We are a toy maker with our own component and assembly lines, and we need an interactive robot kitten for the gift trade, for children from three years.
It will be sold with our existing infrared handset, which is not part of this job.

1. Volume: 60,000 a year. It is a mid-priced toy, so cost counts, but it must not feel flimsy.
2. It walks forward on legs that visibly step, at 70 mm/s or more on hard indoor floors. It need not steer or reverse.
3. It turns its head at least 15° each way, both standing and walking. Its tail wags as it walks. It speaks, and its eyes light up.
4. It obeys the handset (38 kHz infrared) from 10 m, and also a press on its back.
5. It fits our gift box: at most 210 mm long, 145 mm wide and 245 mm high, and 700 g with cells.
6. It runs on no more than four AA cells (IEC LR6, up to 14.5 × 50.5 mm), which the family changes. It still walks, if more slowly, with the cells down to 1.2 V each. A cell put in backwards must do no harm.
7. Children will hold the legs while it runs, and force legs, head and tail by hand. All must give way and work again without repair.
8. It withstands, for a few seconds each: 70 N pulling a paw sideways, 90 N pushing the nose back, and 100 N from a palm on the back. It survives falls from 0.85 m onto a hard floor.
9. It must pass EN 71-1 and EN 62115. The cells must be behind a door that needs a tool, and its screw must stay with the door.

The designer's answer:

## What the walk has to deliver

The kitten will weigh about 590 g with cells, so two legs that carry it take 2.9 N each. The paws are about 70 mm below the pivots. The worst horizontal offset from wheel to pivot is 25 mm, at the end of a front leg's swing. That makes 2.9 N × 25 mm = 0.073 N·m at a leg. This figure sizes the drive. The hand loads in the brief size the bearings and shells.

| Way to walk | Result |
|---|---|
| Driven wheels in stiff legs | Needs a drive down each leg, and the legs do not step |
| Hip and knee motors | Eight actuators plus balance control, too much for a mid-priced toy |
| Swinging legs with one-way wheels | One crank moves all four; chosen |

Each paw has a ratchet wheel 16 mm across. A gravity pawl stops it rolling backwards, so a leg swinging back pushes the body on and a leg swinging forward rolls.

## One crank, four legs

Eccentrics of 3 mm throw drive levers of 14.5 mm, so each leg swings asin(3/14.5) = 12° each way. The stroke is 2 × 70 × sin 12° = 29 mm. The front lever hangs below its pivot and the rear one stands above. The eccentrics are half a turn apart, so diagonal legs swing together and each turn gives two strokes.

A 12-tooth ratchet can lose up to one tooth before it bites: π × 16/12 = 4.2 mm. At 99 rpm that leaves between 82 and 96 mm/s, before the play in the joints takes its share of each stroke.

A 6 V size 130 motor gives 1.5 mN·m at 8,000 rpm. A 3:1 belt and three 12:36 gear stages make 81:1. With 65 % efficiency the crank gets 1.5 × 81 × 0.65 = 79 mN·m. One leg at its worst needs 0.073 × 3/14.5 = 0.015 N·m there. Four at once would need 0.06 N·m.

## A second motor for the head

One reversing motor with two one-way clutches could drive either the legs or the head. The brief wants the head to turn while walking, so the head has its own motor and train, with the same pulleys and intermediate gears.

A crank pin of 3.3 mm throw swings a rocker 15° each way. The rocker's ball is 16.5 mm above its pivot and 12 mm beside the neck axis, so the neck turns atan(16.5 × sin 15.3°/12) = 20° each way. The tail needs no motor: a fork on the right hip's lever wags it about 26° each way.

## Four cells between the levers

The gearbox is 37.2 mm wide and the levers run just outside it. Four cells abreast need 4 × 14.5 + 3 = 61 mm. That would push the legs out by 24 mm in all, to about 154 mm, over the 145 mm limit. Two by two, they fit in a box 33 mm wide behind the gearbox, low down and opposite the weight of the head.

Each plus contact lies behind ribs that only a cell's pip can pass, so a reversed cell leaves the circuit open.

## When a child takes hold

A clutch on the crankshaft protects the motor. Its spring gives 10 N on ramps at 4.1 mm radius: 10 × 4.1 × tan(55° + 11°) = 92 N·mm, so it slips at about 0.09 N·m. At 1.2 V per cell the motor's stall torque still gives 2.9 × 0.8 × 81 × 0.65 = 122 mN·m, before losses on the board, so the clutch can still slip.

The clutch cannot save a leg that is pushed by hand, because an eccentric near dead centre locks. Each lever therefore holds its leg by two sprung noses, which let go at an estimated 0.27 N·m. That is well above the 0.073 N·m of walking, and means 0.27/0.0145 = 19 N in the rod. Stops catch the leg at 15°, and the next stride picks it up again.

The neck and the tail have spring clips that let go at an estimated 0.09 and 0.06 N·m. Their noses have flat 120° points, so that they ride out instead of hooking in.

## Hips and neck under hand loads

A paw pulled outward with 70 N, 66 mm below the hip, tips the leg about its pad's upper edge. The coupler's flange then carries 70 × 80/27 = 207 N. Flange and pad lie on both sides of a 3 mm floor in the torso, backed by a ring and ribs.

One 2.6 mm screw holds coupler and leg together. If the square key takes no tilt, the screw sees 207 × 22/9 = 506 N. That load bends the 2 mm ABS floor of the leg's key socket, where the screw's boss stands. It is the leg's weak spot: before release its stress must be worked out and the floor thickened to suit, and a test must prove it.

On the nose, 90 N acts 23 mm above the neck bearing. The hollow post sees 90 × 23/310 = 7 MPa. Its crosshead is clamped between ribs of the two head shells. Those ribs are only 1.3 mm thick; their share of the load and their bending are still to be calculated, and a test must prove them.

Under the back button, two feet land on the board after 1.1 mm, before the switch reaches its own stop at 1.3 mm. A rib on the battery box props the board there.

## Materials and processes

At 60,000 a year, moulds pay for nearly every piece. The shells part at the kitten's seams, so that they draw without slides where possible.

| Pieces | Material | Process and what it asks |
|---|---|---|
| Torso, legs, head, ears, tail, collar, bell, button | ABS | Injection moulded; walls mostly 2 mm, 2.5 mm on head and legs, which take the falls |
| Gearbox tub and cover, battery box and door | ABS | Injection moulded; draft, radii at roots |
| Gears, pulleys, eccentrics, levers, couplers, neck post and fork, wheel hubs | Acetal | Injection moulded; gates off running faces |
| Rods, rocker, pawls, clutch hub, tail shaft and arm | PA6 | Injection moulded; most run against acetal |
| Tyres | TPE | Moulded; pressed on a hexagon |
| Eye lenses and forehead window; eye backings | PC; chromed ABS | Injection moulded |
| Crankshaft | Mild steel S235 | 3 mm square drawn bar, cut, drilled, zinc-plated |
| Clutch spring | Spring steel | Coiled |
| Battery contacts | Spring steel | Stamped, nickel-plated |
| Boards | FR4 | Populated and soldered |

Motors, belts, steel pins, speaker, switches, receiver, microphone, LEDs, connectors and tapping screws are bought.

## Wires through a turning neck

Five cores run up the neck post to the eye lights, receiver and microphone. Their plug is 9 × 3.5 mm, 9.7 mm across its corners, and passes the 10.6 mm bore. A loop in the head lets the face be plugged in and laid aside. The speaker's plug is of a smaller series, so it does not fit a motor's socket. Legs and tail carry no wires.

## Assembly and service

Gearbox, battery box, rods and levers form one chassis, which runs on the bench before it is cased. The legs are screwed to the torso halves. The chassis goes into the left half with the neck, tail, speaker and bell, and four screws close the body. Each leg is then swung until it clicks into its lever. Head, ears, collar, cells and door follow.

The family opens only the door, which has a tab in front and one screw held by a washer.

## Against the brief

| Need | Verdict |
|---|---|
| 60,000 a year, mid-priced | Processes suit the volume; not costed, which must be done before the moulds are ordered. Walls are mostly 2 to 2.5 mm; whether it feels flimsy is to be judged on the first mouldings |
| 70 mm/s | To be tested: 82 to 96 mm/s by calculation, less what play in the joints, slip of the tyres and the rocking take |
| Head 15° | Met, 20° each way, standing or walking |
| Tail, speech, eyes | Tail met, about 26° each way; speaker and eye lights are provided, their program is to be tested |
| Handset at 10 m | Missed in part: direct reception only within an estimated 25° of the face's direction; elsewhere it relies on reflections. Before release, receivers that look to the sides and the rear, which the model still lacks, must be added, and tested at 10 m all round. Still to be worked out are their seats, windows in the black shells that the ears don't shade, and whether they can share the one receiver's core, as all five in the neck are in use |
| Press on the back | Button and switch are provided; the response is to be tested with the program |
| 210 × 145 × 245 mm | Met, 190 × 130 × 220 mm |
| 700 g | Met by estimate, 590 g |
| Four AA cells, reversal | Met: two cells abreast take 2 × 14.5 = 29 mm of the bay's 29.4 mm, and 50.5 mm of its 52.9 mm length, which leaves 2.4 mm for the contacts. A plus contact lies under 0.8 mm behind its ribs, where the shortest IEC pip, 1.0 mm, reaches it and a flat end does not |
| Walking at 1.2 V per cell | Torque is enough, 0.122 N·m at stall against 0.06 N·m for four legs at their worst; to be tested |
| Giving way and recovering | Provided for at legs, head and tail; release torques to be tested |
| 70, 90 and 100 N | Open: the floor of the leg's key socket and the head ribs are to be calculated first, then all three loads tested |
| Falls from 0.85 m | To be tested; 0.59 × 9.81 × 0.85 = 4.9 J |
| EN 71-1, EN 62115 | Door met, as its screw needs a screwdriver. The screw's 5 mm washer cannot pass the door's 2.8 mm hole; its grip on the thread and the rest are to be tested |

Two more weak spots stay open. Heel and toe clear the floor by only about 1 mm at the ends of the stroke, so carpet will hinder the walk; the brief asks for hard floors only, and the instructions must say so. The wheels stand ahead of their pivots, so the kitten rocks from one diagonal to the other. What this costs in speed must be worked out, and the wheels moved back under their pivots if it endangers the 70 mm/s.

design.py (build123d, millimetres) builds the pieces and their assembly, and ends with product, the parts list, where each made piece names the folder of its shop programs. Its other words: bodies: what moves as one, the first standing still; joins: how the copies of a body hold; joints: a tree, each at 0 in the pose drawn; holds_by: the pair that keeps a setting, or hand, or load; stops: copies that meet at the end of a range; loops: pins that close a linkage; couples: gears, screws, belts and cables; followers: pushed along until they touch; rolls: how it runs on the floor; cables: drawn only; order: each copy with the way it comes from, and how far; show: about six seconds of the product at work; along: threaded on before the wire is fixed; in_place: wound, tied or threaded where it sits; yearly: how many are made in a year; spec: the ratings, loads, sizes and flows of such a product; turn: leaves its place by turning; drives: what moves each axis. Part 1 of 3:

FILE: design.py
"""Interactive robot kitten: four swinging legs on one-way wheels, a turning head and a wagging tail.

It is sold with an infrared handset, a product of its own that is left out here. Its keys start walks, dances, songs and tales; the kitten neither steers nor reverses.
"""

import math
from bisect import bisect
from functools import cache
from itertools import accumulate

from build123d import *


def polar(r, angle):
    return Vector(r * math.cos(math.radians(angle)), r * math.sin(math.radians(angle)))


def bearing(a, b):
    return math.degrees(math.atan2(b.Y - a.Y, b.X - a.X))


def between(a, b, reach, hand):
    """The point that lies at reach from both a and b, on the left (1) or the right (-1) of the way from a to b."""
    return a + polar(reach, bearing(a, b) + hand * math.degrees(math.acos((b - a).length / 2 / reach)))


# Side frame, for all that is drawn in side view: X forward, Y up, Z toward the kitten's right.
SIDE = Location(Plane.XZ)
RIGHT, LEFT = 1, -1

# Mouldings
WALL, STOUT, DRAFT, PLAY, RUN = 2, 2.5, 0.6, 0.1, 0.25  # head and legs, which take the falls, have the stout wall; RUN is a moulded journal's play
LIP_FROM, LIP_TO, LIP_HIGH = 1, 1.9, 1.3  # seam lip, measured in from the skin
SEAT = 2  # floor of a screw well
SHUT = 3  # lean of an opening's edge where the mould's halves shut on each other
# Tapping screws: pilot, boss, clearance hole, well, tube round the well
LARGE = dict(pilot=2.1, boss=5.4, clear=2.8, well=5.4, tube=8)
SMALL = dict(pilot=1.75, boss=4.4, clear=2.4, well=4.6, tube=6.8)
PILOT_DEEP = 20

# Axes
HIP, SHOULDER = Vector(-37, 78), Vector(37, 78)
NECK_AT, NECK_LEAN = Vector(43, 110), 16
TAIL_RISE = 40
NECK = Pos(NECK_AT) * Rot(0, 0, -NECK_LEAN)  # Y runs up the neck
TAIL = Pos(HIP) * Rot(0, 0, 90 - TAIL_RISE)  # Y runs out along the tail's root

# Torso. Control rows from rump to neck: back line x, y; belly line x, y; half width; fullness in per cent
TORSO = (
    (-74, 100, -77.5, 62, 20, 4), (-66, 112, -68, 49, 35, 5), (-45, 120, -47, 42, 39, 6), (-23, 115, -22, 39, 38, 6), (-6, 109, 3, 38, 36, 6),
    (6.5, 110, 32, 35, 37, 6), (12, 110.5, 60, 39, 36, 5), (14.5, 112, 70, 67, 32.5, 3), (15, 115, 68, 88, 28.5, 0), (16, 118, 71, 102, 28, 0))
TORSO_SCREWS = ((-44, 108), (-68, 69), (58, 95.7), (57, 58))
SOCKET_Z, SOCKET_D, SOCKET_SLOPE = 33.4, 31, 20  # the dish in which a leg's top lies
JOURNAL_D, JOURNAL_Z, FLANGE_D, FLANGE_T = 18, 30.3, 26, 2.6  # the dish's floor lies between the coupler's flange and the leg's pad, which take a side load
GATE_FLAT = FLANGE_D / 2 - 0.7  # a flat on the flange's rim sinks the gate's vestige
DISH_RIB_Z, DISH_RIB_R, DISH_RIBS = 28.2, 23, ((HIP, range(30, 360, 60)), (SHOULDER, (120, 165, 210, 255, 300)))
LEG_STOP, STOP_EAR, STOP_EAR_R = 15, 15, 11.5  # two ears on the journal stop a forced leg at this angle; their half angle and radius
DECK, DRUM_D, DRUM_TOP, TURRET_TOP, POST_D, POST_BORE = -5.2, 40, 8, 15, 16, 10.6  # along the neck axis
NECK_STOP, NECK_LUG = 26, 4  # a lug on the neck post stops a forced head at this angle
CLIP_FROM, CLIP_TO, CLIP_D, DETENT = -0.6, 4.1, 19.4, 0.8  # the neck fork's spring clip
CLIP_NOSE_AT, CLIP_FLANK = 45, 60  # the noses of the neck's and the tail's clip are flat enough not to hook into their grooves
COLLAR_D, COLLAR_HIGH, COLLAR_R, COLLAR_WALL, COLLAR_SCREW_R, COLLAR_PEG_D = 66, 10, 5.5, 1.6, 28.5, 3
BELL_Y, BELL_D, BELL_BACK, BELL_TIP = 79.5, 27, 61.2, 81
BELL_SLOTS, BELL_TAB = ((-5, 4.5), (5, 4.5), (-4.5, -6), (4.5, -6)), 8
SPEAKER_Y, SPEAKER_D, SPEAKER_RIM = 78, 27, 2.5
BUTTON_X, BUTTON_TOP, BUTTON_SLOPE, BUTTON_L, BUTTON_W, BUTTON_STOP, BUTTON_TRAVEL = -26, 117, 14, 11, 6.6, 110, 1.1
BUTTON_FOOT_FROM, BUTTON_FOOT_TO, TACT_STROKE = 3.3, 4.5, 1.3  # two feet land on the board before the switch, closed from 0.8 on, reaches its own stop
BUTTON_FLANGE = BUTTON_STOP - 0.5  # free lift, so that no stack of tolerances holds the switch down
SWITCH_AT, SWITCH_L, SWITCH_H, SWITCH_W, SWITCH_TRAVEL = Vector(21, 38.8), 9, 3.5, 4.4, 2
PEG_D, PEG_L = 4, 5  # pegs by which gearbox and battery box sit in the torso

# Legs. Control rows from top to toe, about the pivot: rear line x, y; front line x, y. Heel and toe are rounded up by 2, so that the sole clears the floor up to the leg's stops
LEG_Z = 48  # the seam between a leg's shells
LEG_LINES = {
    "hind": ((-15, 24.5, 11, 23.5), (-25.5, 13.5, 24, 13.5), (-25.5, -8, 24.5, -7), (-23.5, -21.5, 14.5, -23), (-28.5, -36.5, 5.5, -35), (-25, -51, 5.5, -44),
             (-19.5, -65, 7, -49.5), (-12, -73.5, 9.5, -51), (4, -76.5, 13, -51), (18.5, -73, 19, -52), (24, -68.5, 23.5, -58)),
    "fore": ((-12, 21.5, 11.5, 22), (-20, 11, 23, 12.5), (-22.5, -6.5, 22.5, -4.5), (-27, -20.5, 12, -21.5), (-23, -34.5, 8, -33), (-19.5, -51, 11, -43.5),
             (-14.5, -65, 12, -50), (-7, -73.5, 14.5, -52), (10.5, -76.5, 18, -52), (24.5, -73, 24.5, -53), (29.5, -68.5, 29, -59))}
LEG_OUTER = (7, 11.5, 12, 12, 12, 13, 15, 16.5, 17, 15.5, 10)
LEG_INNER = (8, 13.5, 13.5, 11, 11.5, 11.5, 12, 13, 14, 13, 9)
LEG_FULL = (4, 4, 4, 4, 4, 4, 5, 6, 6, 6, 4)
LEG_SCREWS = {"hind": ((4, -56.5), (-10, -30), (3.8, 8.9)), "fore": ((9, -56.5), (-7, -30), (3.8, 8.9))}
TOE_AT, TOE_Z, TOE_DEEP = {"hind": Vector(11, -64), "fore": Vector(16.5, -64.5)}, {1: 5.5, -1: -4}, 1.7
WHEEL_D, TYRE_W, RATCHET_D, RATCHET_W, RATCHET_TEETH, HUB_AF = 16, 4, 9.6, 7.8, 12, 5
WHEEL_AT = {kind: Vector(x, WHEEL_D / 2 - HIP.Y, 1.5) for kind, x in (("hind", 4), ("fore", 10.5))}
PAWL_FROM, PAWL_W, AXLE_L, PIN_D = Vector(-12, 7), 3.6, 20, 2
KEY_AF, KEY_DEEP, PAD_D, LEG_PAD = 10, 5, 28, SOCKET_Z + 0.2 - LEG_Z
COUPLER_SEAT = LEG_Z + LEG_PAD + 2  # where the coupler's screw bears

# Tail. Control rows from root to tip: inner line x, y; outer line x, y; half width
TAIL_ROWS = ((-64, 109.5, -73, 98.5, 8), (-68, 114, -79.5, 105.5, 7.7), (-69.5, 119.5, -86, 119, 7.5), (-69, 128.5, -84, 138.5, 7.3),
             (-61.5, 132, -67, 148.5, 7.3), (-52, 132.5, -50.5, 145, 7.3), (-42.5, 127.5, -38, 141, 7.2), (-34.5, 127.5, -33.5, 136.5, 4.5))
TAIL_SCREWS = ((-48.5, 138), (-76.5, 118))
TAIL_ROOT = 42.7  # along the tail axis from the hip
TAIL_BUSH, TAIL_RIB, TAIL_SHAFT_D, TAIL_KEY = 35, 47.7, 8, 6
TAIL_REACH, TAIL_ARM, TAIL_BALL_D, FORK_T = 27, 13, 5, 2.4  # a leg's 12 degrees wag the tail by 26
TAIL_CLIP_D, TAIL_CLIP_W, TAIL_DETENT = 11.2, 4, 0.45  # the tail arm's spring clip

# Head. Control rows from chin to crown: height, half width, depth behind and before the seam, muzzle
HEAD_SEAM, HEAD_GAP = 57.5, 5.3
HEAD = ((105, 14, 20, 19, 0), (115, 32, 35, 32, 0), (126, 45, 44, 36, 3.5), (137, 50, 50, 35.5, 9), (146, 50.5, 52, 33.5, 11),
        (152, 50, 53, 32.5, 10.5), (157, 47.5, 54, 32.5, 0), (172, 41.5, 53, 31.5, 0), (189, 30.5, 42, 26, 0), (199, 14, 24, 12, 0))
FACE = Pos(HEAD_SEAM, 0, 0) * Location(Plane.YZ)  # X to the kitten's left, Y up, Z forward
HEAD_SCREWS = ((21.5, 186), (-21.5, 186), (30, 122), (-30, 122))
YOKE_X, YOKE_Y, YOKE_H, YOKE_SPAN, POST_TOP = 44, 136, 12, 16, 36  # the neck post's hollow crosshead, clamped between the head's shells
CRADLE_X, CRADLE_T, CRADLE_JAW = 12.8, 1.3, 5  # the ribs that hold it
NOSE_AT, NOSE_R = Vector(0, 147.5, 39.5), 6
MOUTH_AT = (0, 139)  # sound hole of the microphone
EYE_X, EYE_Y, EYE_Z, EYE_D, EYE_SLANT, EYE_TURN, EYE_R, EYE_PROUD = 26, 161, 26.8, 19, 30, 28, 19, 3.8
EYE_SEAT, EYE_FLANGE_D, EYE_FLANGE = 14.5, 21.8, 1.2
WINDOW_L, WINDOW_W, WINDOW_FROM = 21.5, 25, 183
# Ears. Control rows from root to tip: height, half width, depth
EAR_ROWS = ((-22, 26, 22), (-12, 26, 22.5), (2, 25.5, 23.5), (16, 21.5, 19.5), (32, 14, 12), (43.5, 6.7, 5.6))
EAR_AT, EAR_YAW, EAR_SPLAY, EAR_PITCH, EAR_WALL, EAR_RIM = (59.5, 34.5, 181.5), 24, 31, 8, 2.8, 1.2
EAR_SEAM, EAR_STEP = 2.5, 0.4
EAR_TAB, EAR_TAB_L, EAR_TAB_T = Pos(-16.8, 196, 0) * Rot(0, 0, 32) * Rot(-90, 0, 0), 5, 1.7  # in the face's frame

# Leg linkage. Both rods of a side lie on the line that touches both levers' circles.
LEVER, THROW, CRANK_OFFSET = 14.5, 3, 12.3
ROD_SLOPE = -math.degrees(math.asin(LEVER / SHOULDER.X))
CRANK = (HIP + SHOULDER) / 2 + polar(CRANK_OFFSET, ROD_SLOPE)
LEVER_PIN = {"fore": SHOULDER + polar(LEVER, ROD_SLOPE - 90), "hind": HIP + polar(LEVER, ROD_SLOPE + 90)}
ECCENTRIC_AT = {side: CRANK + polar(THROW, ROD_SLOPE + 90 * side) for side in (RIGHT, LEFT)}
ECCENTRIC_D, ECCENTRIC_HUB_D, ECCENTRIC_HUB_Z, SHAFT_AF, SHAFT_L, LEVER_PIN_D, LEVER_END = 13, 6.4, 14, 3, 55, 5, 4.3
ECCENTRIC_SEAT, ECCENTRIC_POCKETS = 21, ((5.8, 0, 4), (2.6, 3.7, 2.4), (2.6, -3.7, 2.4))
ROD_T, ROD_W, ROD_Z, LEVER_Z, LEVER_TOP = 2.4, 7, {"fore": 18.9, "hind": 21.4}, 24.3, 27.4
STUB_D, STUB_FOOT_D, STUB_TOP, HUB_D = 5, 8, LEVER_TOP + PLAY, 8.6  # each lever turns on a stub of the gearbox or the battery box
# A lever's two spring arms hold the coupler's jaws by a nose each, and lie unbent there, so that they don't creep.
# A forced leg clicks free at about 0.27 N m, 3.5 N at the paw and 19 N in the rod.
JAW_IN, JAW_OUT, JAW_ANGLE, ARM_L, ARM_T, ARM_TIP = 6.5, 9, 32, 12.5, 3.2, 1.2  # each arm tapers to its tip
NOSE_DEEP, NOSE_FLANK = 1, 45  # the groove is wide enough to catch a leg that lies at its stop
TIE_AT, TIE_TOP = Vector(-12, 70), 24.6  # the screw that ties the battery box to the gearbox cover's arm
ECCENTRIC_FLANGE = ROD_Z["hind"] + ROD_T + PLAY
ECCENTRIC_END = ECCENTRIC_FLANGE + 1.2

# Gearbox. Each train is a 3:1 belt and three 12:36 stages: 81:1.
MODULE, PINION, WHEEL, SHIFT, BACKLASH = 0.5, 12, 36, 0.35, 0.1
CENTRES = MODULE * (PINION + WHEEL) / 2
WHEEL_W, GEAR_L, BORE = 3, 10.4, 2.1
PIN_SEAT = {LEFT: PIN_D - 0.02, RIGHT: PIN_D + 0.12}  # the gears' pins are pressed in the tub; their room in the cover takes the scatter of both mouldings
CASE_IN, CASE_WALL = 17, 1.6
CASE_OUT, ROOT_R = CASE_IN + CASE_WALL, CASE_WALL / 4  # the radius at the roots of the tub's posts, ribs, columns and stub
CASE_OUTLINE = ((-0.6, 43.9, 8), (47.4, 43.9, 8), (52.5, 64, 8), (52.5, 97.5, 4), (42, 100.4, 8), (34, 100.4, 8), (-0.6, 97.5, 4))
CASE_SCREWS = ((2.5, 94.5), (49.5, 95), (49.5, 66), (2.5, 62.5))
CASE_PEGS = ((20, 91.5), (24.2, 48))
PULLEY_AT, HEAD_CRANK = Vector(24.2, 69.1), Vector(40.7, 85.1)
FIRST_AT = PULLEY_AT + polar(CENTRES, 88.5)
SECOND_AT = {RIGHT: between(CRANK, FIRST_AT, CENTRES, 1), LEFT: between(FIRST_AT, HEAD_CRANK, CENTRES, -1)}  # right: legs, left: head
MOTOR_AT = {side: PULLEY_AT + Vector(-10.9 * side, -15.6) for side in (RIGHT, LEFT)}
MOTOR_D, MOTOR_FLATS, MOTOR_L, MOTOR_SHAFT, MOTOR_TAG_X = 20, 15, 25, 9.5, 7.5  # size 130 can
MOTOR_FACE = MOTOR_L - CASE_IN
FIRST_Z, SECOND_Z, PULLEY_Z, CLUTCH_Z = 10.5, 7, 15.2, 0.4
PINION_Z = FIRST_Z - WHEEL_W - 0.4
BELT_Z, BELT_T, SHEAVE_W, MOTOR_PITCH_D, PULLEY_PITCH_D = 12.9, 1.2, 3.8, 5.4, 16.2
CLUTCH_D, CLUTCH_L, RAMP_HIGH, SPRING_D, SPRING_WIRE, SPRING_FREE = 11, 2.4, 0.8, 6.2, 0.7, 16
SPRING_L = ECCENTRIC_HUB_Z + CLUTCH_Z - WHEEL_W
CROSS_PIN_D, CROSS_PIN_L = 1, 5  # three pins hold both eccentrics and the clutch hub on the crankshaft, against the spring
CROSS_PIN_OFF = 0.35  # an eccentric's pin lies off centre toward its throw, so that it can be pinned in one position only
CROSS_PINS = (*((side * CROSS_PIN_OFF, side * (ECCENTRIC_END + CROSS_PIN_D / 2)) for side in (RIGHT, LEFT)), (0, CLUTCH_Z + CLUTCH_L + CROSS_PIN_D / 2))
STUB_PIN_D, STUB_POST_D, BELT_WINDOW_D = 3, 6.4, 9  # the head crank's pin is held at one end only: it is thicker, and its post is webbed
HEAD_THROW, CRANK_PIN_D, ROCKER_Z, ROCKER_T, ROCKER_DOWN, ROCKER_UP, ROCKER_PIN_D, BALL_D = 3.3, 3, 12, 2.4, -13, 16.5, 2.6, 4
ROCKER_AT = NECK_AT + polar(ROCKER_DOWN, 90 - NECK_LEAN)
ROCKER_AIM = bearing(ROCKER_AT, HEAD_CRANK)

# Battery box for four IEC LR6 (AA) cells, 14.5 x 50.5, in the product's own frame
CELL_D, CELL_L, CELL_Y, CELL_Z = 14.3, 50.3, 7.3, (60, 74.6)
BAY_FRONT, BAY_BACK, BAY_HALF, BAY_TOP, BOX_WALL = -4.9, -57.8, 14.7, 82.2, 1.5
BOX_RIM = ((0, 45.3), (-35, 46.5), (-50, 49.5), (-62, 54.5))
BOX_PEGS = ((-46, 60), (-14, 58))
CONTACT_T, CONTACT_W, TONGUE_W, TONGUE_L, TONGUE_RISE, TONGUE_R, TAG_W, TAG_L = 0.2, 9.6, 5.4, 10.6, 13.5, 1, 3, 5
TONGUE_FREE = 8  # degrees that a tongue is bent further than it sits, so that it still presses on a cell of 49.2
TONGUE_ROOT, TONGUE_GAP, CONTACT_R, CONTACT_HOLE_D, BOX_DRAFT, BARB = 7.9, 0.7, 0.5, 1.5, 0.5, 0.25
# Every tongue has its root toward the door. The upper cells pass the lower tongues, whose tips therefore turn back into slots of the wall.
RETURN_L, RETURN_TURN, MINUS_W, MINUS_HALF, PLUS_FOOT = 4.4, 68, 11.6, 10.2, 3.5
DIMPLE_D, DIMPLE_H, CONTACT_RIB = 3, 1.2 * CONTACT_T, 0.9  # a dimple lies under 0.8 behind the ribs: the shortest IEC pip, 1.0, reaches it, and a reversed cell doesn't
DOOR_FRONT, DOOR_BACK, DOOR_HALF, DOOR_SLOPE, DOOR_SCREW_X, DOOR_SEAT = -1, Vector(-69.5, 53.5), 20.5, 50, -64, 56
DOOR_TAB, DOOR_WASHER = (40.6, 41.9), 0.5

# Boards
BOARD_T = 1.6
MAIN_L, MAIN_W, MAIN_Z, MAIN_SCREWS = 46, 34, 89, ((-19.5, 0), (12, 0))
PH, ZH = dict(name="PH", pitch=2, end=1.95, wide=4.5, high=6, mated=8), dict(name="ZH", pitch=1.5, end=1.5, wide=3.5, high=4.5, mated=5.6)  # JST series
# The speaker's plug is of the smaller series, so that it fits no motor's socket; the five-way plug, 9.7 across its corners, passes through the neck post
PH2, PH3, ZH2, ZH5 = dict(PH, ways=2), dict(PH, ways=3), dict(ZH, ways=2), dict(ZH, ways=5)
MAIN_SOCKETS = {"supply": (11.8, 13.5, 0, PH3), "speaker": (12, -13.5, 0, ZH2), "leg motor": (19.5, 11.5, 90, PH2), "head motor": (19.5, -11.5, 90, PH2), "head": (19.5, 0, 90, ZH5)}  # x, y, angle, plug
HEAD_BOARD_Z = EYE_SEAT - 2 * EYE_FLANGE - BOARD_T
HEAD_BOARD_HALF = ((7, -27), (10, -10), (35, -10), (35, 4), (31, 9), (10, 9), (6, 25))  # about the point between the eyes
HEAD_BOARD_SCREWS, RECEIVER_AT, MICROPHONE_AT, HEAD_SOCKET_AT = ((9.5, 0), (-9.5, 0)), (0, 23), (0, MOUTH_AT[1] - EYE_Y), (0, -10)
RECEIVER_TILT, RECEIVER_STAND, RECEIVER_REACH = 30, 1.2, 3.5  # its bent leads hold it above the window's front edge, looking forward and up by this angle
TACT_H, LED_PITCH = 5, 2.54
RECEIVER_LEADS = (-LED_PITCH, 0, LED_PITCH)


# ---------------------------------------------------------------- sculpted skins

def blend(rows, u):
    """The row at u, 0 to 1, on the cubic B-spline that has these control rows."""
    spans = len(rows) - 3
    knots, k = [0, 0, 0, *range(spans + 1), spans, spans, spans], min(int(u * spans), spans - 1)
    near = list(rows[k:k + 4])
    for level in (1, 2, 3):
        for j in range(3, level - 1, -1):
            f = (u * spans - knots[k + j]) / (knots[k + j + 4 - level] - knots[k + j])
            near[j] = [a + (b - a) * f for a, b in zip(near[j - 1], near[j])]
    return near[3]


def spot(rows, u, t):
    """A point of the skin: the section at u stands on the rung between two lines in XY, and t runs round it."""
    xa, ya, xb, yb, above, below, full, ridge = blend(rows, u)
    f, s = 1 + full / 100 * math.sin(2 * t) ** 2, math.sin(t)
    c = f * math.cos(t) / 2
    return Vector((xa + xb) / 2 + (xa - xb) * c, (ya + yb) / 2 + (ya - yb) * c, above * s * f + ridge * s ** 12 if s > 0 else below * s * f)


def ladder(rows, count, around, start=True, end=True):
    """A skin's form: control rows (xa, ya, xb, yb, above, below, fullness, ridge) with line a on the left, each end domed or open, and its net of sections."""
    pole = lambda r: ((r[0] + r[2]) / 2, (r[1] + r[3]) / 2) * 2 + (0, 0, r[6], 0)
    return tuple([pole(rows[0])] * start + list(rows) + [pole(rows[-1])] * end), count, around


@cache
def net(form):
    """Rings of points with their outward normals, closer toward the ends. A ring starts on the crown below."""
    rows, count, around = form
    fine = [k / 400 for k in range(401) if spot(rows, k / 400, math.pi / 2).Z > 0.6]
    rails = [[spot(rows, u, t * math.pi / 2) for t in range(3)] for u in fine]
    run = [0, *accumulate(sum((p - q).length for p, q in zip(a, b)) for a, b in zip(rails, rails[1:]))]
    rings, e = [], 1e-4
    for k in range(count):
        step = k / (count - 1)
        i = min(bisect(run, s := run[-1] * (step - 0.08 * math.sin(2 * math.pi * step))) - 1, len(run) - 2)
        u = fine[i] + (fine[i + 1] - fine[i]) * (s - run[i]) / (run[i + 1] - run[i])
        turns = [2 * math.pi * (j / around - 0.25) for j in range(around)]
        rings.append([(spot(rows, u, t), (spot(rows, u, t + e) - spot(rows, u, t - e)).cross(spot(rows, u + e, t) - spot(rows, u - e, t)).normalized()) for t in turns])
    return rings


def sections(form, inset):
    """The net's rings, set in square to the skin; the first and the last are flat."""
    rings, quarter = [[point - out * inset for point, out in ring] for ring in net(form)], form[2] // 4
    for ring in (rings[0], rings[-1]):
        flat = Plane(ring[quarter], z_dir=(ring[quarter] - ring[-quarter]).cross(Vector(0, 0, 1)))
        ring[:] = [p.project_to_plane(flat) for p in ring]
    return rings


@cache
def skin(form, inset=0, side=1):
    """The lofted solid, set in by inset. It is closed by flats on the crown that a half shell of this side discards."""
    rings = [[Vector(p.X, p.Y, p.Z * side) for p in ring] for ring in sections(form, inset)]
    return Solid.make_loft([Wire([Edge.make_spline(ring[1:], parameters=list(range(1, len(ring)))), Edge.make_line(ring[-1], ring[0]), Edge.make_line(ring[0], ring[1])]) for ring in rings])


def outline(form, inset, past=0):
    """The skin's outline on its seam plane, set in by inset; an open end runs on by past."""
    rows, count, around = form
    a, b = ([Vector(ring[j].X, ring[j].Y) for ring in sections(form, inset)] for j in (around // 4, -around // 4))
    closed = rows[0][4] == rows[-1][4] == 0
    curve = Edge.make_spline(a[::-1] + b if rows[-1][4] else a + b[::-1], periodic=closed)
    ends = [] if closed else [curve @ 1, curve @ 1 + (curve % 1) * past, curve @ 0 - (curve % 0) * past, curve @ 0]
    return Wire([*(curve.trim(k / 9, (k + 1) / 9) for k in range(9)), *(Edge.make_line(p, q) for p, q in zip(ends, ends[1:]))])


def band(form, outer, inner, z0, z1):
    """A ring along the seam, between two insets."""
    a, b = (Solid.make_loft([Pos(0, 0, z) * outline(form, inset, past) for z in (z0, z1)], ruled=True) for inset, past in ((outer, 1), (inner, 2)))
    return (a - b).solid()


def lip(form, side):
    """The lip that stands on the rim of the half shell on this side."""
    return band(form, LIP_FROM, LIP_TO, 0, -side * LIP_HIGH)


def rebate(form, side):
    """The room for the other half's lip."""
    return band(form, LIP_FROM - PLAY, STOUT + 0.4, -side * 0.5, side * (LIP_HIGH + 0.2))


TORSO_FORM = ladder([(*r[:5], r[4], r[5], 0) for r in TORSO], 40, 28, end=False)
TAIL_FORM = ladder([(*r[2:4], *r[:2], r[4], r[4], 0, 0) for r in TAIL_ROWS], 36, 16, start=False)
EAR_FORM = ladder([(-w, y, w, y, deep, deep, 0, 0) for y, w, deep in EAR_ROWS], 20, 20, start=False)
HEAD_FORM = {1: ladder([(-w, y, w, y, front, front, 2, muzzle) for y, w, back, front, muzzle in HEAD], 40, 40),
             -1: ladder([(-w, y, w, y, back, back, 2, 0) for y, w, back, front, muzzle in HEAD], 30, 24),
             0: ladder([(-w, y, w, y, front, back, 2, muzzle) for y, w, back, front, muzzle in HEAD], 40, 40)}
LEG_FORM = {(kind, side): ladder([(*r[2:], *r[:2], h, h, full, 0) for r, h, full in zip(lines, heights, LEG_FULL)], 44, 20)
            for kind, lines in LEG_LINES.items() for side, heights in ((1, LEG_OUTER), (-1, LEG_INNER))}


def head_skin(side, inset=0):
    return skin(HEAD_FORM[side], inset, side or 1)


def leg_skin(kind, side, inset=0):
    return skin(LEG_FORM[kind, side], inset, side)


# ---------------------------------------------------------------- moulded features

def post(at, d, z0, z1, draft=DRAFT):
    """A round post or hole along Z: d across at z0, growing by its draft toward z1."""
    x, y = tuple(at)[:2]
    base, long = Plane((x, y, z0), x_dir=(0.6, 0.8, 0), z_dir=(0, 0, z1 - z0)), abs(z1 - z0)
    return Solid.make_cone(d / 2, d / 2 + long * math.tan(math.radians(draft)), long, base) if draft else Solid.make_cylinder(d / 2, long, base)


def rib(x0, x1, y0, y1, z0, z1, draft=DRAFT):
    """A block along Z with these sides at z0, growing by its draft toward z1."""
    grow = abs(z1 - z0) * math.tan(math.radians(draft))
    root = Face.make_rect(abs(x1 - x0) + 2 * grow, abs(y1 - y0) + 2 * grow, Plane(((x0 + x1) / 2, (y0 + y1) / 2, z1), x_dir=(1, 0, 0), z_dir=(0, 0, z0 - z1)))
    return Solid.extrude_taper(root, (0, 0, z0 - z1), draft) if draft else Solid.extrude(root, (0, 0, z0 - z1))


def sector(r, angle, spread, z0, z1):
    """A slice of a disc along Z, spread degrees to each side of angle."""
    return Solid.make_cylinder(r, z1 - z0, Plane((0, 0, z0), x_dir=polar(1, angle - spread), z_dir=(0, 0, 1)), 2 * spread)


def web(a, b, thick, z0, z1, draft=DRAFT):
    """A rib along Z from a to b, this thick at z0."""
    return Pos(a) * Rot(0, 0, bearing(a, b)) * rib(0, (b - a).length, -thick / 2, thick / 2, z0, z1, draft)


def rod(d, y0, y1):
    """A cylinder along Y."""
    return Solid.make_cylinder(d / 2, y1 - y0, Plane((0, y0, 0), x_dir=(1, 0, 0), z_dir=(0, 1, 0)))


def drum(d, y0, y1):
    """A cylinder along Y whose ends fall away from the plane Z = 0, for draft."""
    fall = d * math.tan(math.radians(DRAFT))
    section = [(-d, y, z) for y, z in ((y0, 0), (y0 + fall, d), (y1 - fall, d), (y1, 0), (y1 - fall, -d), (y0 + fall, -d))]
    return rod(d, y0 - 1, y1 + 1) & Solid.extrude(Face(Wire.make_polygon(section)), (2 * d, 0, 0))


def bosses(places, screw, z0, side):
    """Hollow bosses for tapping screws, from z0 to beyond the skin on this side."""
    return [post(at, screw["boss"], z0, 60 * side) - post(at, screw["pilot"], z0, z0 + side * PILOT_DEEP, -DRAFT) for at in places]


def tubes(places, screw, side):
    return [post(at, screw["tube"], 0, 60 * side) for at in places]


def wells(places, screw, side):
    return [post(at, screw["well"], side * SEAT, 70 * side) + post(at, screw["clear"], -side, side * (SEAT + 1), 0) for at in places]


def rounded(body, r, places):
    """The body with this radius on the edge that passes nearest to each place."""
    return body.solid().fillet(r, [body.edges().sort_by_distance(place)[0] for place in places])


def half(side):
    return Keep.TOP if side > 0 else Keep.BOTTOM


def in_face_frame(place):
    return FACE.inverse() * place


# ---------------------------------------------------------------- torso

def leg_socket(pivot, inset):
    return post(pivot, SOCKET_D + inset, SOCKET_Z - inset, SOCKET_Z + 8, 90 - SOCKET_SLOPE)


@cache
def torso_body(inset):
    """The right-hand torso, set in by inset, with the neck's deck and drum and the legs' sockets."""
    with BuildPart() as body:
        add(skin(TORSO_FORM, inset))
        split(bisect_by=Plane(NECK * Pos(0, DECK - inset, 0) * Rot(-90 + DRAFT, 0, 0)), keep=Keep.BOTTOM)
        add(NECK * drum(DRUM_D - 2 * inset, DECK - 4, DRUM_TOP - inset))
        add(post(SHOULDER, SOCKET_D - 1.2 - 2 * inset, SOCKET_Z + 2 - inset, 24, 12))  # where the chest falls away under the leg, a boss completes the floor
        add([leg_socket(pivot, inset) for pivot in (HIP, SHOULDER)], mode=Mode.SUBTRACT)
    return body.part


def torso_room():
    """The hollow of a torso half, with a radius of half the wall where the deck, the drum's top and both dishes meet their walls.."""
    neck = [(NECK * Pos(0, y - WALL, z)).position for y, z in ((DECK, COLLAR_SCREW_R), (DRUM_TOP, DRUM_D / 2))]
    dishes = [pivot + Vector(-DISH_RIB_R, 0, SOCKET_Z) for pivot in (HIP, SHOULDER)]
    return rounded(torso_body(WALL).split(Plane.XY), WALL / 2, neck + dishes)


def dish_ribs(pivot, angles):
    """Behind a dish: a thicker floor, a ring round the coupler's flange, and ribs from it to the flank.."""
    ring = post(pivot, FLANGE_D + 3.8, DISH_RIB_Z, 40) + [web(pivot, pivot + polar(DISH_RIB_R, angle), 1.1, DISH_RIB_Z + 0.3, 39) for angle in angles]
    return ring - post(pivot, FLANGE_D + 0.6, JOURNAL_Z + PLAY, DISH_RIB_Z - 1)


def journal_bore(pivot):
    """The leg's bearing, with two notches in which the coupler's ears swing.."""
    notches = [Pos(pivot) * sector(STOP_EAR_R + 0.2, ROD_SLOPE + turn, STOP_EAR + LEG_STOP, JOURNAL_Z - 1, SOCKET_Z + 0.5) for turn in (0, 180)]
    return post(pivot, JOURNAL_D + RUN, SOCKET_Z + 1, JOURNAL_Z - 2) + notches


def door_way(gap):
    """The belly's opening for the battery door, less gap all round; in the side frame. Its ends lean away from the seam, for the mould's shut-off"""
    rim = Wire.make_polygon([(DOOR_FRONT, 30), (DOOR_FRONT, DOOR_BACK.Y), (-52, DOOR_BACK.Y), DOOR_BACK + polar(11, DOOR_SLOPE), DOOR_BACK - polar(8, DOOR_SLOPE), (DOOR_BACK.X, 30)])
    insets = {z: gap + abs(z) * math.tan(math.radians(SHUT)) for z in (gap - DOOR_HALF, 0, DOOR_HALF - gap)}
    return Solid.make_loft([Pos(0, 0, z) * (rim.offset_2d(-inset, Kind.INTERSECTION) if inset else rim) for z, inset in insets.items()], ruled=True)


def button_shape(grow, y0, y1, draft=0):
    with BuildPart() as shape:
        with BuildSketch(Plane((BUTTON_X, y0, 0), x_dir=(1, 0, 0), z_dir=(0, 1, 0))):
            SlotOverall(BUTTON_L + 2 * grow, BUTTON_W + 2 * grow)
        extrude(amount=y1 - y0, taper=draft)
    return shape.part


def button_cap(inset):
    """The button's body under its sloping top, set in by inset."""
    top = Plane(Pos(BUTTON_X, BUTTON_TOP - inset, 0) * Rot(0, 0, -BUTTON_SLOPE) * Rot(-90, 0, 0))
    return button_shape(-inset, BUTTON_FLANGE - 1 - inset, BUTTON_TOP + 3, DRAFT).split(top, Keep.BOTTOM)


def along_x(d, y, x0, x1):
    return Solid.make_cylinder(d / 2, x1 - x0, Plane((x0, y, 0), x_dir=(0, 1, 0), z_dir=(1, 0, 0)))


def torso_notches():
    """The openings that the seam runs through: neck, tail, bell, button, switch and door."""
    knob = SWITCH_TRAVEL / 2 + 1.5
    return [NECK * rod(POST_D + 0.3, DRUM_TOP - WALL - 1, TURRET_TOP + 2), TAIL * rod(TAIL_SHAFT_D + RUN, TAIL_BUSH - 1, TAIL_ROOT + 2),
            along_x(BELL_D + 0.4, BELL_Y, BELL_BACK + 0.5, BELL_TIP), button_shape(0.2, BUTTON_STOP - 1, BUTTON_TOP + 3),
            rib(SWITCH_AT.X - knob, SWITCH_AT.X + knob, SWITCH_AT.Y - 5, SWITCH_AT.Y + 0.3, -1.5, 1.5, 0), door_way(0)]


def neck_stop():
    """The notch in the turret in which the neck post's lug swings."""
    apex, y = NECK_LUG / 2 / math.sin(math.radians(NECK_STOP)), TURRET_TOP - 3
    wide = (POST_D + apex) * math.tan(math.radians(NECK_STOP))
    wedge = Solid.extrude(Face(Wire.make_polygon([(0, y, -apex), (wide, y, POST_D), (-wide, y, POST_D)])), (0, 6, 0))
    return NECK * (wedge - rod(POST_D + 0.2, y - 1, y + 7))


def peg_socket(at, z):
    return post(at, PEG_D + 3, z, 45) - post(at, PEG_D + 0.2, z, 45, -DRAFT)


def torso_half(side):
    """Drawn as the right half, which takes the screws' wells; the left one has their bosses and the lip."""
    x, y = SWITCH_AT.X, SWITCH_AT.Y
    cradle = rib(x - SWITCH_L / 2 - 1.4, x + SWITCH_L / 2 + 1.4, y - 4, y + (SWITCH_H + 1.3 if side == RIGHT else 2.2), 0, 24)
    cradle -= [rib(x - SWITCH_L / 2 - 0.2, x + SWITCH_L / 2 + 0.2, y, y + SWITCH_H + 0.2, SWITCH_W / 2 + PLAY, -1), rib(x - SWITCH_L / 2 + 1, x + SWITCH_L / 2 - 1, y, y + 9, 25, -1)]
    inside = [*(tubes(TORSO_SCREWS, LARGE, 1) if side == RIGHT else bosses(TORSO_SCREWS, LARGE, 0, 1)),
              *(dish_ribs(pivot, angles) for pivot, angles in DISH_RIBS),
              *(peg_socket(at, CASE_OUT + PLAY) for at in CASE_PEGS), *(peg_socket(at, BAY_HALF + BOX_WALL + 0.5) for at in BOX_PEGS),
              TAIL * rib(-7.5, 7.5, TAIL_BUSH, TAIL_BUSH + 1.8, 0, 30), cradle,
              *(rib(BUTTON_X + s * (BUTTON_L / 2 + 0.2), BUTTON_X + s * (BUTTON_L / 2 + 1.5), BUTTON_STOP, BUTTON_TOP + 3, 0, 30) for s in (1, -1)),
              *(rib(BELL_BACK - 1.5, BELL_BACK + 6, BELL_Y + s * (BELL_TAB / 2 + 0.2), BELL_Y + s * (BELL_TAB / 2 + 1.5), BELL_D / 2 + 0.3, 30) for s in (1, -1)),
              rib(BELL_BACK - SPEAKER_RIM - 1.6, BELL_BACK - 1, SPEAKER_Y - 8, SPEAKER_Y + 8, 9.5, 30) - along_x(SPEAKER_D + 0.3, SPEAKER_Y, BELL_BACK - SPEAKER_RIM - PLAY, BELL_TIP)]
    with BuildPart() as shell:
        add(torso_body(0))
        add(NECK * drum(POST_D + 4.4, DRUM_TOP - 1, TURRET_TOP))
        add(NECK * post((0, 0), COLLAR_PEG_D, DRUM_D / 2 + 4, DRUM_D / 2 - 1))
        split(bisect_by=Plane.XY)
        fillet(shell.edges().sort_by_distance((NECK * Pos(0, DRUM_TOP, POST_D / 2 + 2.2)).position)[0], WALL / 2)  # the turret's root
        add(torso_room().cut(*inside), mode=Mode.SUBTRACT)
        seam = (rebate if side == RIGHT else lip)(TORSO_FORM, 1).split(Plane(NECK * Pos(0, DECK - WALL - 0.5 - 0.3 * (side == LEFT), 0) * Rot(-90, 0, 0)), Keep.BOTTOM)
        if side == RIGHT:
            add(seam, mode=Mode.SUBTRACT)
        else:  # the lip stops short of the round openings
            add(seam.cut(TAIL * rib(-5, 5, TAIL_BUSH + 3, TAIL_ROOT + 2, -2, 2, 0), rib(BUTTON_X - 7.5, BUTTON_X + 7.5, BUTTON_STOP, BUTTON_TOP + 3, -2, 2, 0)))
        add([*torso_notches(), journal_bore(HIP), journal_bore(SHOULDER)], mode=Mode.SUBTRACT)
        if side == RIGHT:
            add(wells(TORSO_SCREWS, LARGE, 1), mode=Mode.SUBTRACT)
        else:
            add(neck_stop(), mode=Mode.SUBTRACT)
            mirror(about=Plane.XY, mode=Mode.REPLACE)
    return shell.part


def make_torso_right():
    return torso_half(RIGHT)


def make_torso_left():
    return torso_half(LEFT)


def collar_ring(inset, bore):
    """The collar's body about the neck axis, set in by inset: a round band with coned faces."""
    r, h, bulge = COLLAR_D / 2 - inset, COLLAR_HIGH / 2 - inset, COLLAR_R - inset
    shoulder = r - bulge + math.sqrt(bulge ** 2 - (h - 0.8) ** 2)
    with BuildPart() as ring:
        with BuildSketch(Plane((0, 0, 0), x_dir=(0, 0, -1), z_dir=(1, 0, 0))):
            with BuildLine():
                Polyline((shoulder, h - 0.8), (bore / 2, h), (bore / 2, -h), (shoulder, 0.8 - h))
                ThreePointArc((shoulder, 0.8 - h), (r, 0), (shoulder, h - 0.8))
            make_face()
        revolve(axis=Axis.Y)
    return ring.part


def make_collar_half():
    """Both halves are alike: a screw well at one end and a boss at the other."""
    well, boss = [(-COLLAR_SCREW_R, 0)], [(COLLAR_SCREW_R, 0)]
    cheeks = [rib(s * (COLLAR_PEG_D / 2 + 0.15), s * (COLLAR_PEG_D / 2 + 1.2), -COLLAR_HIGH, COLLAR_HIGH, DRUM_D / 2 + 0.4, 40) for s in (1, -1)]  # astride the torso's peg
    with BuildPart() as collar:
        add(collar_ring(0, DRUM_D + 0.5))
        split(bisect_by=Plane.XY)
        add(collar_ring(COLLAR_WALL, DRUM_D - 1).cut(*tubes(well, SMALL, 1), *bosses(boss, SMALL, 0, 1), *cheeks), mode=Mode.SUBTRACT)
        add(wells(well, SMALL, 1), mode=Mode.SUBTRACT)
    return collar.part


def bell_body(inset):
    r, long = BELL_D / 2 - inset, BELL_TIP - BELL_BACK - BELL_D / 2
    return post((0, 0), 2 * r, long, -inset) + Solid.make_sphere(r, Plane((0, 0, long), x_dir=(0.6, 0.8, 0), z_dir=(0, 0, 1)), angle1=0)


def bell_slots():
    """Two rows of sound slots, above and below the band."""
    with BuildPart() as slots:
        with BuildSketch(Plane.XY.offset(8)):
            with Locations(*BELL_SLOTS):
                SlotOverall(5.5, 1.8)
        extrude(amount=15)
    return slots.part


def make_bell():
    """Z points forward from the speaker's rim."""
    centre = BELL_TIP - BELL_BACK - BELL_D / 2
    with BuildPart() as bell:
        add(bell_body(0))
        with BuildPart():  # the raised band round the bell; it runs out at the sides
            with Locations((0, 0, centre + 0.9)):
                Torus(BELL_D / 2 - 1.5, 1.3, rotation=(90, 0, 0))
            split(bisect_by=Plane.XY.offset(centre))
        with BuildSketch():  # tabs behind the chest wall
            Rectangle(BELL_D + 4, BELL_TAB)
        extrude(amount=1.2)
        add([bell_body(1.7), bell_slots()], mode=Mode.SUBTRACT)
    return bell.part


def make_button():
    """In the side frame."""
    with BuildPart() as button:
        add(button_cap(0))
        fillet(button.faces().sort_by(Axis.Y)[-1].edges(), 0.6)
        add(button_shape(2, BUTTON_FLANGE - 1.3, BUTTON_FLANGE))  # flange, hollow, stem and feet
        upright, board = Pos(BUTTON_X, 0, 0) * Rot(-90, 0, 0), MAIN_Z + BOARD_T
        stem = [upright * rib(-x, x, -z, z, board + TACT_H, BUTTON_TOP + 2) for x, z in ((0.6, 3), (BUTTON_FOOT_FROM + 0.5, 0.8))]
        stem += [upright * rib(s * BUTTON_FOOT_FROM, s * BUTTON_FOOT_TO, -1.4, 1.4, board + BUTTON_TRAVEL, BUTTON_TOP + 2) for s in (1, -1)]
        add(button_cap(1.4).cut(*stem), mode=Mode.SUBTRACT)
        add([blade.split(Plane.ZX.offset(BUTTON_FLANGE - 0.5), Keep.BOTTOM) for blade in stem])
    return button.part


# ---------------------------------------------------------------- legs

def toe_crease(kind, side, inset):
    """The crease between two toes. Its outer flank runs along the pull, so that it draws."""
    body, centre, cuts = leg_skin(kind, side, inset), Vector(TOE_AT[kind].X, TOE_AT[kind].Y, TOE_Z[side]), []
    for angle, part in ((100, -0.2), (75, 0.6), (48, 0.95), (20, 1), (-8, 1), (-35, 0.85), (-58, 0.4), (-75, -0.2)):
        out = polar(1, angle)
        reach = min(r for p, _ in body.find_intersection_points(Axis(centre, out)) if (r := (p - centre).dot(out)) > 0)
        corner = lambda r, z: centre + out * (reach - TOE_DEEP * part + r) + Vector(0, 0, side * z)
        cuts.append(Wire.make_polygon([corner(0, 0), corner(3.5, -3.2), corner(3.5, 7), corner(-0.3, 7)]))
    return Solid.make_loft(cuts)


def wheel_well(kind, side):
    at = WHEEL_AT[kind]
    return post(at, WHEEL_D + 1.2, at.Z + side * (RATCHET_W / 2 + TYRE_W + 0.5), -side * 2, SHUT)


def key_socket(wall=0):
    """The seat of the coupler's square key, grown by wall."""
    return Rot(0, 0, ROD_SLOPE) * rib(*[((KEY_AF + PLAY) / 2 + wall) * s for s in (-1, 1, -1, 1)], LEG_PAD + KEY_DEEP + wall, LEG_PAD - 2)


def leg_pad(inset):
    """The round pad by which a leg bears on its dish, set in by inset.."""
    return post((0, 0), PAD_D - 2 * inset, LEG_PAD + inset, LEG_PAD + 8, 2)


@cache
def leg_shell(kind, side):
    """A shell of a right leg about its pivot, outer (1) or inner (-1)."""
    wheel, pawl, face = WHEEL_AT[kind], WHEEL_AT[kind] + PAWL_FROM, LEG_PAD
    inside = [toe_crease(kind, side, STOUT), post(wheel, 6.4, wheel.Z + side * (RATCHET_W / 2 + TYRE_W + 0.2), 20 * side), post(pawl, 4.6, wheel.Z + side * (PAWL_W / 2 + 0.2), 20 * side)]
    if side > 0:
        inside += bosses(LEG_SCREWS[kind], LARGE, 0, 1)
    else:
        inside += [*tubes(LEG_SCREWS[kind], LARGE, -1), key_socket(WALL), post((0, 0), LARGE["boss"], -0.2, face)]
    with BuildPart() as shell:
        add(leg_skin(kind, side))
        split(bisect_by=Plane.XY, keep=half(side))
        add(toe_crease(kind, side, 0), mode=Mode.SUBTRACT)
        room = leg_skin(kind, side, STOUT)
        if side < 0:
            add(leg_pad(0))
            room += leg_pad(STOUT)
        add(room.cut(*inside), mode=Mode.SUBTRACT)
        add([post(at, PIN_D, wheel.Z + side * (AXLE_L / 2 + PLAY), wheel.Z) for at in (wheel, pawl)], mode=Mode.SUBTRACT)
        if side > 0:
            add(lip(LEG_FORM[kind, side], side))
        else:
            add([*wells(LEG_SCREWS[kind], LARGE, -1), key_socket(), post((0, 0), LARGE["pilot"], face + KEY_DEEP - 1, 0, -DRAFT)], mode=Mode.SUBTRACT)
            add(rebate(LEG_FORM[kind, side], side), mode=Mode.SUBTRACT)
        add(wheel_well(kind, side), mode=Mode.SUBTRACT)
    return shell.part


def mirrored(right, about=Plane.XY):
    with BuildPart() as left:
        mirror(right, about=about)
    return left.part


def make_fore_right_outer():
    return leg_shell("fore", 1)


def make_fore_right_inner():
    return leg_shell("fore", -1)


def make_fore_left_outer():
    return mirrored(leg_shell("fore", 1))


def make_fore_left_inner():
    return mirrored(leg_shell("fore", -1))


def make_hind_right_outer():
    return leg_shell("hind", 1)


def make_hind_right_inner():
    return leg_shell("hind", -1)


def make_hind_left_outer():
    return mirrored(leg_shell("hind", 1))


def make_hind_left_inner():
    return mirrored(leg_shell("hind", -1))


def make_wheel_hub():
    """A ratchet between two hexagon stubs. The teeth on top turn their steep faces to the rear.."""
    step = 360 / RATCHET_TEETH
    with BuildPart() as hub:
        with BuildSketch():
            Polygon(*[polar(RATCHET_D / 2 - drop, k * step + lead) for k in range(RATCHET_TEETH) for drop, lead in ((0, -4), (0, 0), (0.8, 0))], align=None)
        extrude(amount=RATCHET_W / 2, both=True)
        with BuildSketch():
            RegularPolygon(HUB_AF / 2, 6, major_radius=False)
        extrude(amount=RATCHET_W / 2 + TYRE_W, both=True)
        chamfer([e for k in (0, -1) for e in hub.edges().group_by(Axis.Z)[k]], 0.3)
        Hole(BORE / 2)
    return hub.part


def make_tyre():
    with BuildPart() as tyre:
        Cylinder(WHEEL_D / 2, TYRE_W)
        fillet(tyre.edges().filter_by(GeomType.CIRCLE), 1)
        with BuildSketch():
            RegularPolygon((HUB_AF - 0.3) / 2, 6, major_radius=False)
        extrude(amount=TYRE_W, both=True, mode=Mode.SUBTRACT)
    return tyre.part


def make_pawl():
    """About its pin. Its weight lays the tip behind a ratchet tooth."""
    tip = polar(RATCHET_D / 2 - 0.7, 92) - PAWL_FROM
    with BuildPart() as pawl:
        with BuildSketch():
            Circle(2.4)
            Polygon((0, -1.3), tip + Vector(-3.6, 1.3), tip, tip + Vector(0, 2.4), (0, 1.6), align=None)
            Circle(BORE / 2 + 0.05, mode=Mode.SUBTRACT)
        extrude(amount=PAWL_W / 2, both=True)
    return pawl.part


def nose(grow):
    """The nose of the spring arm on +Y, or, grown, the groove that it lies in."""
    tip, root, lean = JAW_OUT - NOSE_DEEP, JAW_OUT + 0.5, math.tan(math.radians(NOSE_FLANK))
    return [(s * (0.5 + (y - tip) * lean), y) for s, y in ((1, tip - grow), (1, root), (-1, root), (-1, tip - grow))]


def make_leg_coupler():
    """A cup: two grooved jaws for the lever, flange, journal with two stop ears, and the leg's square key. X points to the lever's pin and Z is the side frame's.."""
    shoulder, flange = LEG_Z + LEG_PAD, JOURNAL_Z - FLANGE_T
    with BuildPart() as coupler:
        with BuildSketch(Plane.XY.offset(shoulder + KEY_DEEP)):
            Rectangle(KEY_AF, KEY_AF)
        extrude(amount=-KEY_DEEP, taper=-DRAFT)
        chamfer(coupler.edges().group_by(Axis.Z)[-1], 0.5)
        add([post((0, 0), JOURNAL_D, shoulder, JOURNAL_Z), post((0, 0), FLANGE_D, flange, JOURNAL_Z, 0)])
        split(bisect_by=Plane.YZ.offset(GATE_FLAT), keep=Keep.BOTTOM)
        add([sector(STOP_EAR_R, turn, STOP_EAR, JOURNAL_Z, SOCKET_Z - PLAY) for turn in (90, -90)])
        with BuildPart():  # the jaws' lead-in spreads the lever's arms, wherever the leg stands between its stops
            add([sector(JAW_OUT, turn, JAW_ANGLE, LEVER_Z + PLAY, flange) for turn in (90, -90)])
            add(post((0, 0), 2 * (JAW_OUT - NOSE_DEEP - 0.3), LEVER_Z, flange + 1, 45), mode=Mode.INTERSECT)
            with BuildSketch(Plane.XY.offset(LEVER_Z)):
                with PolarLocations(0, 2):
                    Polygon(*nose(0.15), align=None)
            extrude(amount=flange - LEVER_Z, mode=Mode.SUBTRACT)
        add([post((0, 0), 2 * JAW_IN - 0.2, shoulder - 2.2, LEVER_Z), post((0, 0), LARGE["well"], COUPLER_SEAT, LEVER_Z), post((0, 0), LARGE["clear"], LEVER_Z, shoulder + KEY_DEEP, 0)], mode=Mode.SUBTRACT)
    return coupler.part

def lever(fork):
    """Hub, spine and rod pin, and a crossbar with two spring arms."""
    inner, outer, hub = JAW_OUT + 0.2, JAW_OUT + 0.2 + ARM_T, CASE_OUT + 0.15
    aim, gap = 180 - TAIL_RISE - (ROD_SLOPE + 90), TAIL_BALL_D / 2 + 0.2
    with BuildPart() as part:
        with BuildSketch(Plane.XY.offset(LEVER_Z)) as plan:
            side = [(0, 2.5), (ARM_L, 2.5), (ARM_L, inner), (-2.2, inner), (-2.2, inner + ARM_TIP), (ARM_L + 3, outer), (LEVER + LEVER_END - 1, 2)]
            Polygon(*[(x, -y) for x, y in side], *side[::-1], align=None)
            fillet([v for v in plan.vertices() if v.X > ARM_L - 1 and abs(v.Y) > JAW_OUT], 1)
            with Locations((LEVER, 0)):
                Circle(LEVER_END)
            with PolarLocations(0, 2):
                Polygon(*nose(0), align=None)
            if fork:  # a strut goes round the spring arm to the fork
                Polygon((LEVER + 3.8, 0), (LEVER + 3.8, 17), polar(TAIL_REACH + 1, aim - 3), polar(TAIL_REACH - 4, aim + 3), (ARM_L + 0.5, 15), (ARM_L + 0.5, 0), align=None)
                with Locations(polar(TAIL_REACH - 1, aim)):
                    Rectangle(6, 2 * gap + 4, rotation=aim)
        extrude(amount=LEVER_TOP - LEVER_Z)
        add(post((LEVER, 0), LEVER_PIN_D, LEVER_Z, CASE_OUT + 0.4, 0))
        chamfer(part.edges().group_by(Axis.Z)[0], 0.4)
        add(post((0, 0), HUB_D, hub, LEVER_TOP))
        if fork:  # two cheeks, tied by a web, hold the tail arm's ball
            add([Rot(0, 0, aim) * rib(TAIL_REACH - 3, TAIL_REACH + 2.3, s * gap, s * (gap + FORK_T), TAIL_ARM - TAIL_BALL_D / 2, LEVER_TOP) for s in (1, -1)])
            add(Rot(0, 0, aim) * rib(TAIL_REACH - 1.5, TAIL_REACH + 0.5, -gap - 1, gap + 1, TAIL_ARM + gap + 0.5, LEVER_Z + 1))
        add([post((0, 0), STUB_D + RUN, STUB_TOP, hub - 1), post((0, 0), STUB_D + RUN, hub + 0.5, hub - 0.1, 45), post((LEVER, 0), 2, ROD_Z["hind"], LEVER_TOP)], mode=Mode.SUBTRACT)
    return part.part


def make_leg_lever():
    return lever(False)


def make_tail_coupler():
    """The right hip's lever, which also wags the tail."""
    return lever(True)


def stub(pivot, side):
    """A lever's axle, with the pilot of its screw.."""
    return post(pivot, STUB_D, side * STUB_TOP, side * (CASE_OUT - 0.5)) - post(pivot, SMALL["pilot"], side * STUB_TOP, side * (CASE_OUT + 0.5), -DRAFT)


def leg_rod(kind):
    """From the eccentric's ring along X to the lever's pin.."""
    long = (LEVER_PIN[kind] - ECCENTRIC_AT[RIGHT]).length
    with BuildPart() as link:
        with BuildSketch():
            Circle(ECCENTRIC_D / 2 + 1.7)
            Rectangle(long, ROD_W, align=(Align.MIN, Align.CENTER))
        extrude(amount=ROD_T)
        add(post((long, 0), LEVER_PIN_D + 3.6, 0, LEVER_Z - 0.2 - ROD_Z[kind], 0))
        with Locations((0, 0, 8)):
            Hole(ECCENTRIC_D / 2 + PLAY)
        with Locations((long, 0, LEVER_Z - 0.2 - ROD_Z[kind])):
            CounterSinkHole(LEVER_PIN_D / 2 + PLAY, LEVER_PIN_D / 2 + 0.5)
    return link.part


def make_fore_rod():
    return leg_rod("fore")


def make_hind_rod():
    return leg_rod("hind")


# ---------------------------------------------------------------- tail

def tail_notch():
    return TAIL * rib(-TAIL_KEY / 2 - 0.05, TAIL_KEY / 2 + 0.05, TAIL_ROOT - 1, TAIL_RIB + 2.2, -TAIL_KEY / 2 - 0.05, TAIL_KEY / 2 + 0.05, 0)


def tail_solid(side, inset):
    """The tail's skin, set in by inset and cut square at the root."""
    return skin(TAIL_FORM, inset, side) - TAIL * rib(-12, 12, TAIL_ROOT - 8, TAIL_ROOT + inset, -2 * side, 12 * side) - TAIL * rib(-12, 12, TAIL_ROOT - 8, TAIL_ROOT + inset, -2 * side, -12 * side)


def tail_half(side):
    key_rib = TAIL * rib(-12, 12, TAIL_RIB, TAIL_RIB + 1.8, 0, 12 * side)  # the key's second seat
    with BuildPart() as shell:
        add(tail_solid(side, 0))
        split(bisect_by=Plane.XY, keep=half(side))
        add(tail_solid(side, WALL).cut(key_rib, *(tubes(TAIL_SCREWS, SMALL, side) if side == RIGHT else bosses(TAIL_SCREWS, SMALL, 0, side))), mode=Mode.SUBTRACT)
        root = TAIL * rib(-12, 12, TAIL_ROOT - 8, TAIL_ROOT + WALL + 0.3 + 0.3 * (side == LEFT), -5, 5, 0)
        if side == RIGHT:
            add([rebate(TAIL_FORM, side) - root, *wells(TAIL_SCREWS, SMALL, side)], mode=Mode.SUBTRACT)
        else:
            add(lip(TAIL_FORM, side) - root)
        add(tail_notch(), mode=Mode.SUBTRACT)
    return shell.part


def make_tail_right():
    return tail_half(RIGHT)


def make_tail_left():
    return tail_half(LEFT)


def tail_shaft_bore():
    return Rot(-90, 0, 0) * post((0, 0), 3, TAIL_RIB, TAIL_REACH - 5)


def clip_vees(r, blunt, reach):
    """The outlines of a clip's two noses, or of their grooves: Vs with their points at radius r, and flanks from blunt to reach."""
    return [[polar(r, at) + polar(along, at + s * CLIP_FLANK) for s, along in ((-1, blunt), (-1, reach), (1, reach), (1, blunt))] for at in (CLIP_NOSE_AT, 180 - CLIP_NOSE_AT)]


def clip_seat(d, detent, y0, y1):
    """For a clip on a shaft along Y: the barb under it, and the two detent grooves, which open toward -Z."""
    barb = y0 - 0.15
    foot = drum(d + 1, barb - 1.8, barb) & Rot(-90, 0, 0) * post((0, 0), d - 0.6, barb - 2, barb + 1, 30)
    with BuildPart() as grooves:
        with BuildSketch(Plane((0, barb - 3, 0), x_dir=(1, 0, 0), z_dir=(0, 1, 0))):
            for vee in clip_vees(d / 2 - detent, 0, d / 2):
                Polygon(*vee[:3], align=None)
        extrude(amount=y1 - barb + 4)
        add(rib(-d, d, barb - 3, y1, 0, -d), mode=Mode.INTERSECT)
    return foot, grooves.solids()


def clip_face(d, outside, detent):
    """A spring clip for that seat: a ring that is open toward +Y, with a nose on each side of its gap."""
    with BuildSketch() as clip:
        Circle(outside / 2)
        Circle(d / 2 + PLAY, mode=Mode.SUBTRACT)
        Polygon((0, 0), polar(outside, 60), polar(outside, 120), align=None, mode=Mode.SUBTRACT)
        for vee in clip_vees(d / 2 - detent + 0.03, 0.25, (detent + PLAY) / math.cos(math.radians(CLIP_FLANK))):
            Polygon(*vee, align=None)
    return clip.face()


def make_tail_shaft():
    """Y runs along the tail axis from the hip. A square with two wings keys it into the tail, and its barbed foot carries the tail arm.."""
    wings, key, y0, y1 = TAIL_ROOT + WALL + 0.15, TAIL_KEY / 2, TAIL_REACH - TAIL_CLIP_W / 2, TAIL_REACH + TAIL_CLIP_W / 2
    foot, grooves = clip_seat(TAIL_SHAFT_D, TAIL_DETENT, y0, y1)
    with BuildPart() as shaft:
        add([rod(TAIL_SHAFT_D, y0 - 0.5, TAIL_ROOT - 0.05), rod(TAIL_SHAFT_D + 2.4, y1 + PLAY, y1 + 1.6), rod(TAIL_SHAFT_D + 3, TAIL_BUSH - 1.8, TAIL_BUSH - 0.2), foot])
        add([rib(-key, key, TAIL_ROOT - PLAY, TAIL_RIB + 1.8, -key, key, 0), rib(-1.7, 1.7, wings, wings + 1.6, -key - 1.5, key + 1.5, 0)])
        add([*grooves, tail_shaft_bore()], mode=Mode.SUBTRACT)
    return shaft.part


def make_tail_arm():
    """A spring clip round the tail shaft, Z along it, with a ball for the hip's fork. A forced tail clicks round in it at about 0.06 N m, and meets nothing.."""
    with BuildPart() as arm:
        extrude(clip_face(TAIL_SHAFT_D, TAIL_CLIP_D, TAIL_DETENT), amount=TAIL_CLIP_W / 2, both=True)
        with BuildSketch():
            Polygon((1.1, -TAIL_ARM), (2.4, -TAIL_SHAFT_D / 2 - 0.6), (-2.4, -TAIL_SHAFT_D / 2 - 0.6), (-1.1, -TAIL_ARM), align=None)
        extrude(amount=1.5, both=True)
        with Locations((0, -TAIL_ARM, 0)):
            Sphere(TAIL_BALL_D / 2, rotation=(90, 0, 0))
    return arm.part


# ---------------------------------------------------------------- head

def ear_place(hand):
    """An ear's frame: X across it, Y toward its tip, Z out of its hollow."""
    x, y, z = EAR_AT
    return Pos(x, -hand * y, z) * Rot(0, 0, -hand * EAR_YAW) * Rot(hand * EAR_SPLAY, 0, 0) * Rot(0, EAR_PITCH, 0) * Location(Plane.YZ)


def eye_place(hand):
    """An eye's frame in the face's: X points down the slope of the face."""
    return Pos(-hand * EYE_X, EYE_Y, 0) * Rot(0, 0, 90 + hand * (90 - EYE_TURN))


def window_way(grow):
    with BuildPart() as way:
        for rise, draft in ((0, 0.25), (25, -0.25)):
            with BuildSketch(Plane((0, WINDOW_FROM + rise, 0), x_dir=(0, 0, -1), z_dir=(0, 1, 0))):
                Ellipse(WINDOW_L + grow + draft, WINDOW_W / 2 + grow + draft)
        loft()
    return way.part


def eye_bore(hand):
    return eye_place(hand) * post((0, 0), EYE_D - 0.4, EYE_Z + 10, EYE_SEAT - 1, 1)


def under_head():
    """All that lies below the head's rim; in the face's frame."""
    return in_face_frame(SIDE * NECK) * rod(120, -30, HEAD_GAP)


def throat(side):
    """The head's opening for the neck. In the rear shell it runs straight on to the seam, so that it draws."""
    r = DRUM_D / 2 + 7.25
    with BuildPart() as opening:
        with BuildSketch(Plane.XZ):
            Circle(r)
            if side < 0:
                Polygon((-1, -r + 0.02), (20, -r - 0.3), (20, r + 0.3), (-1, r - 0.02), align=None)
        extrude(amount=-HEAD_GAP - (9 if side < 0 else 3.2))
    return in_face_frame(SIDE * NECK) * opening.part
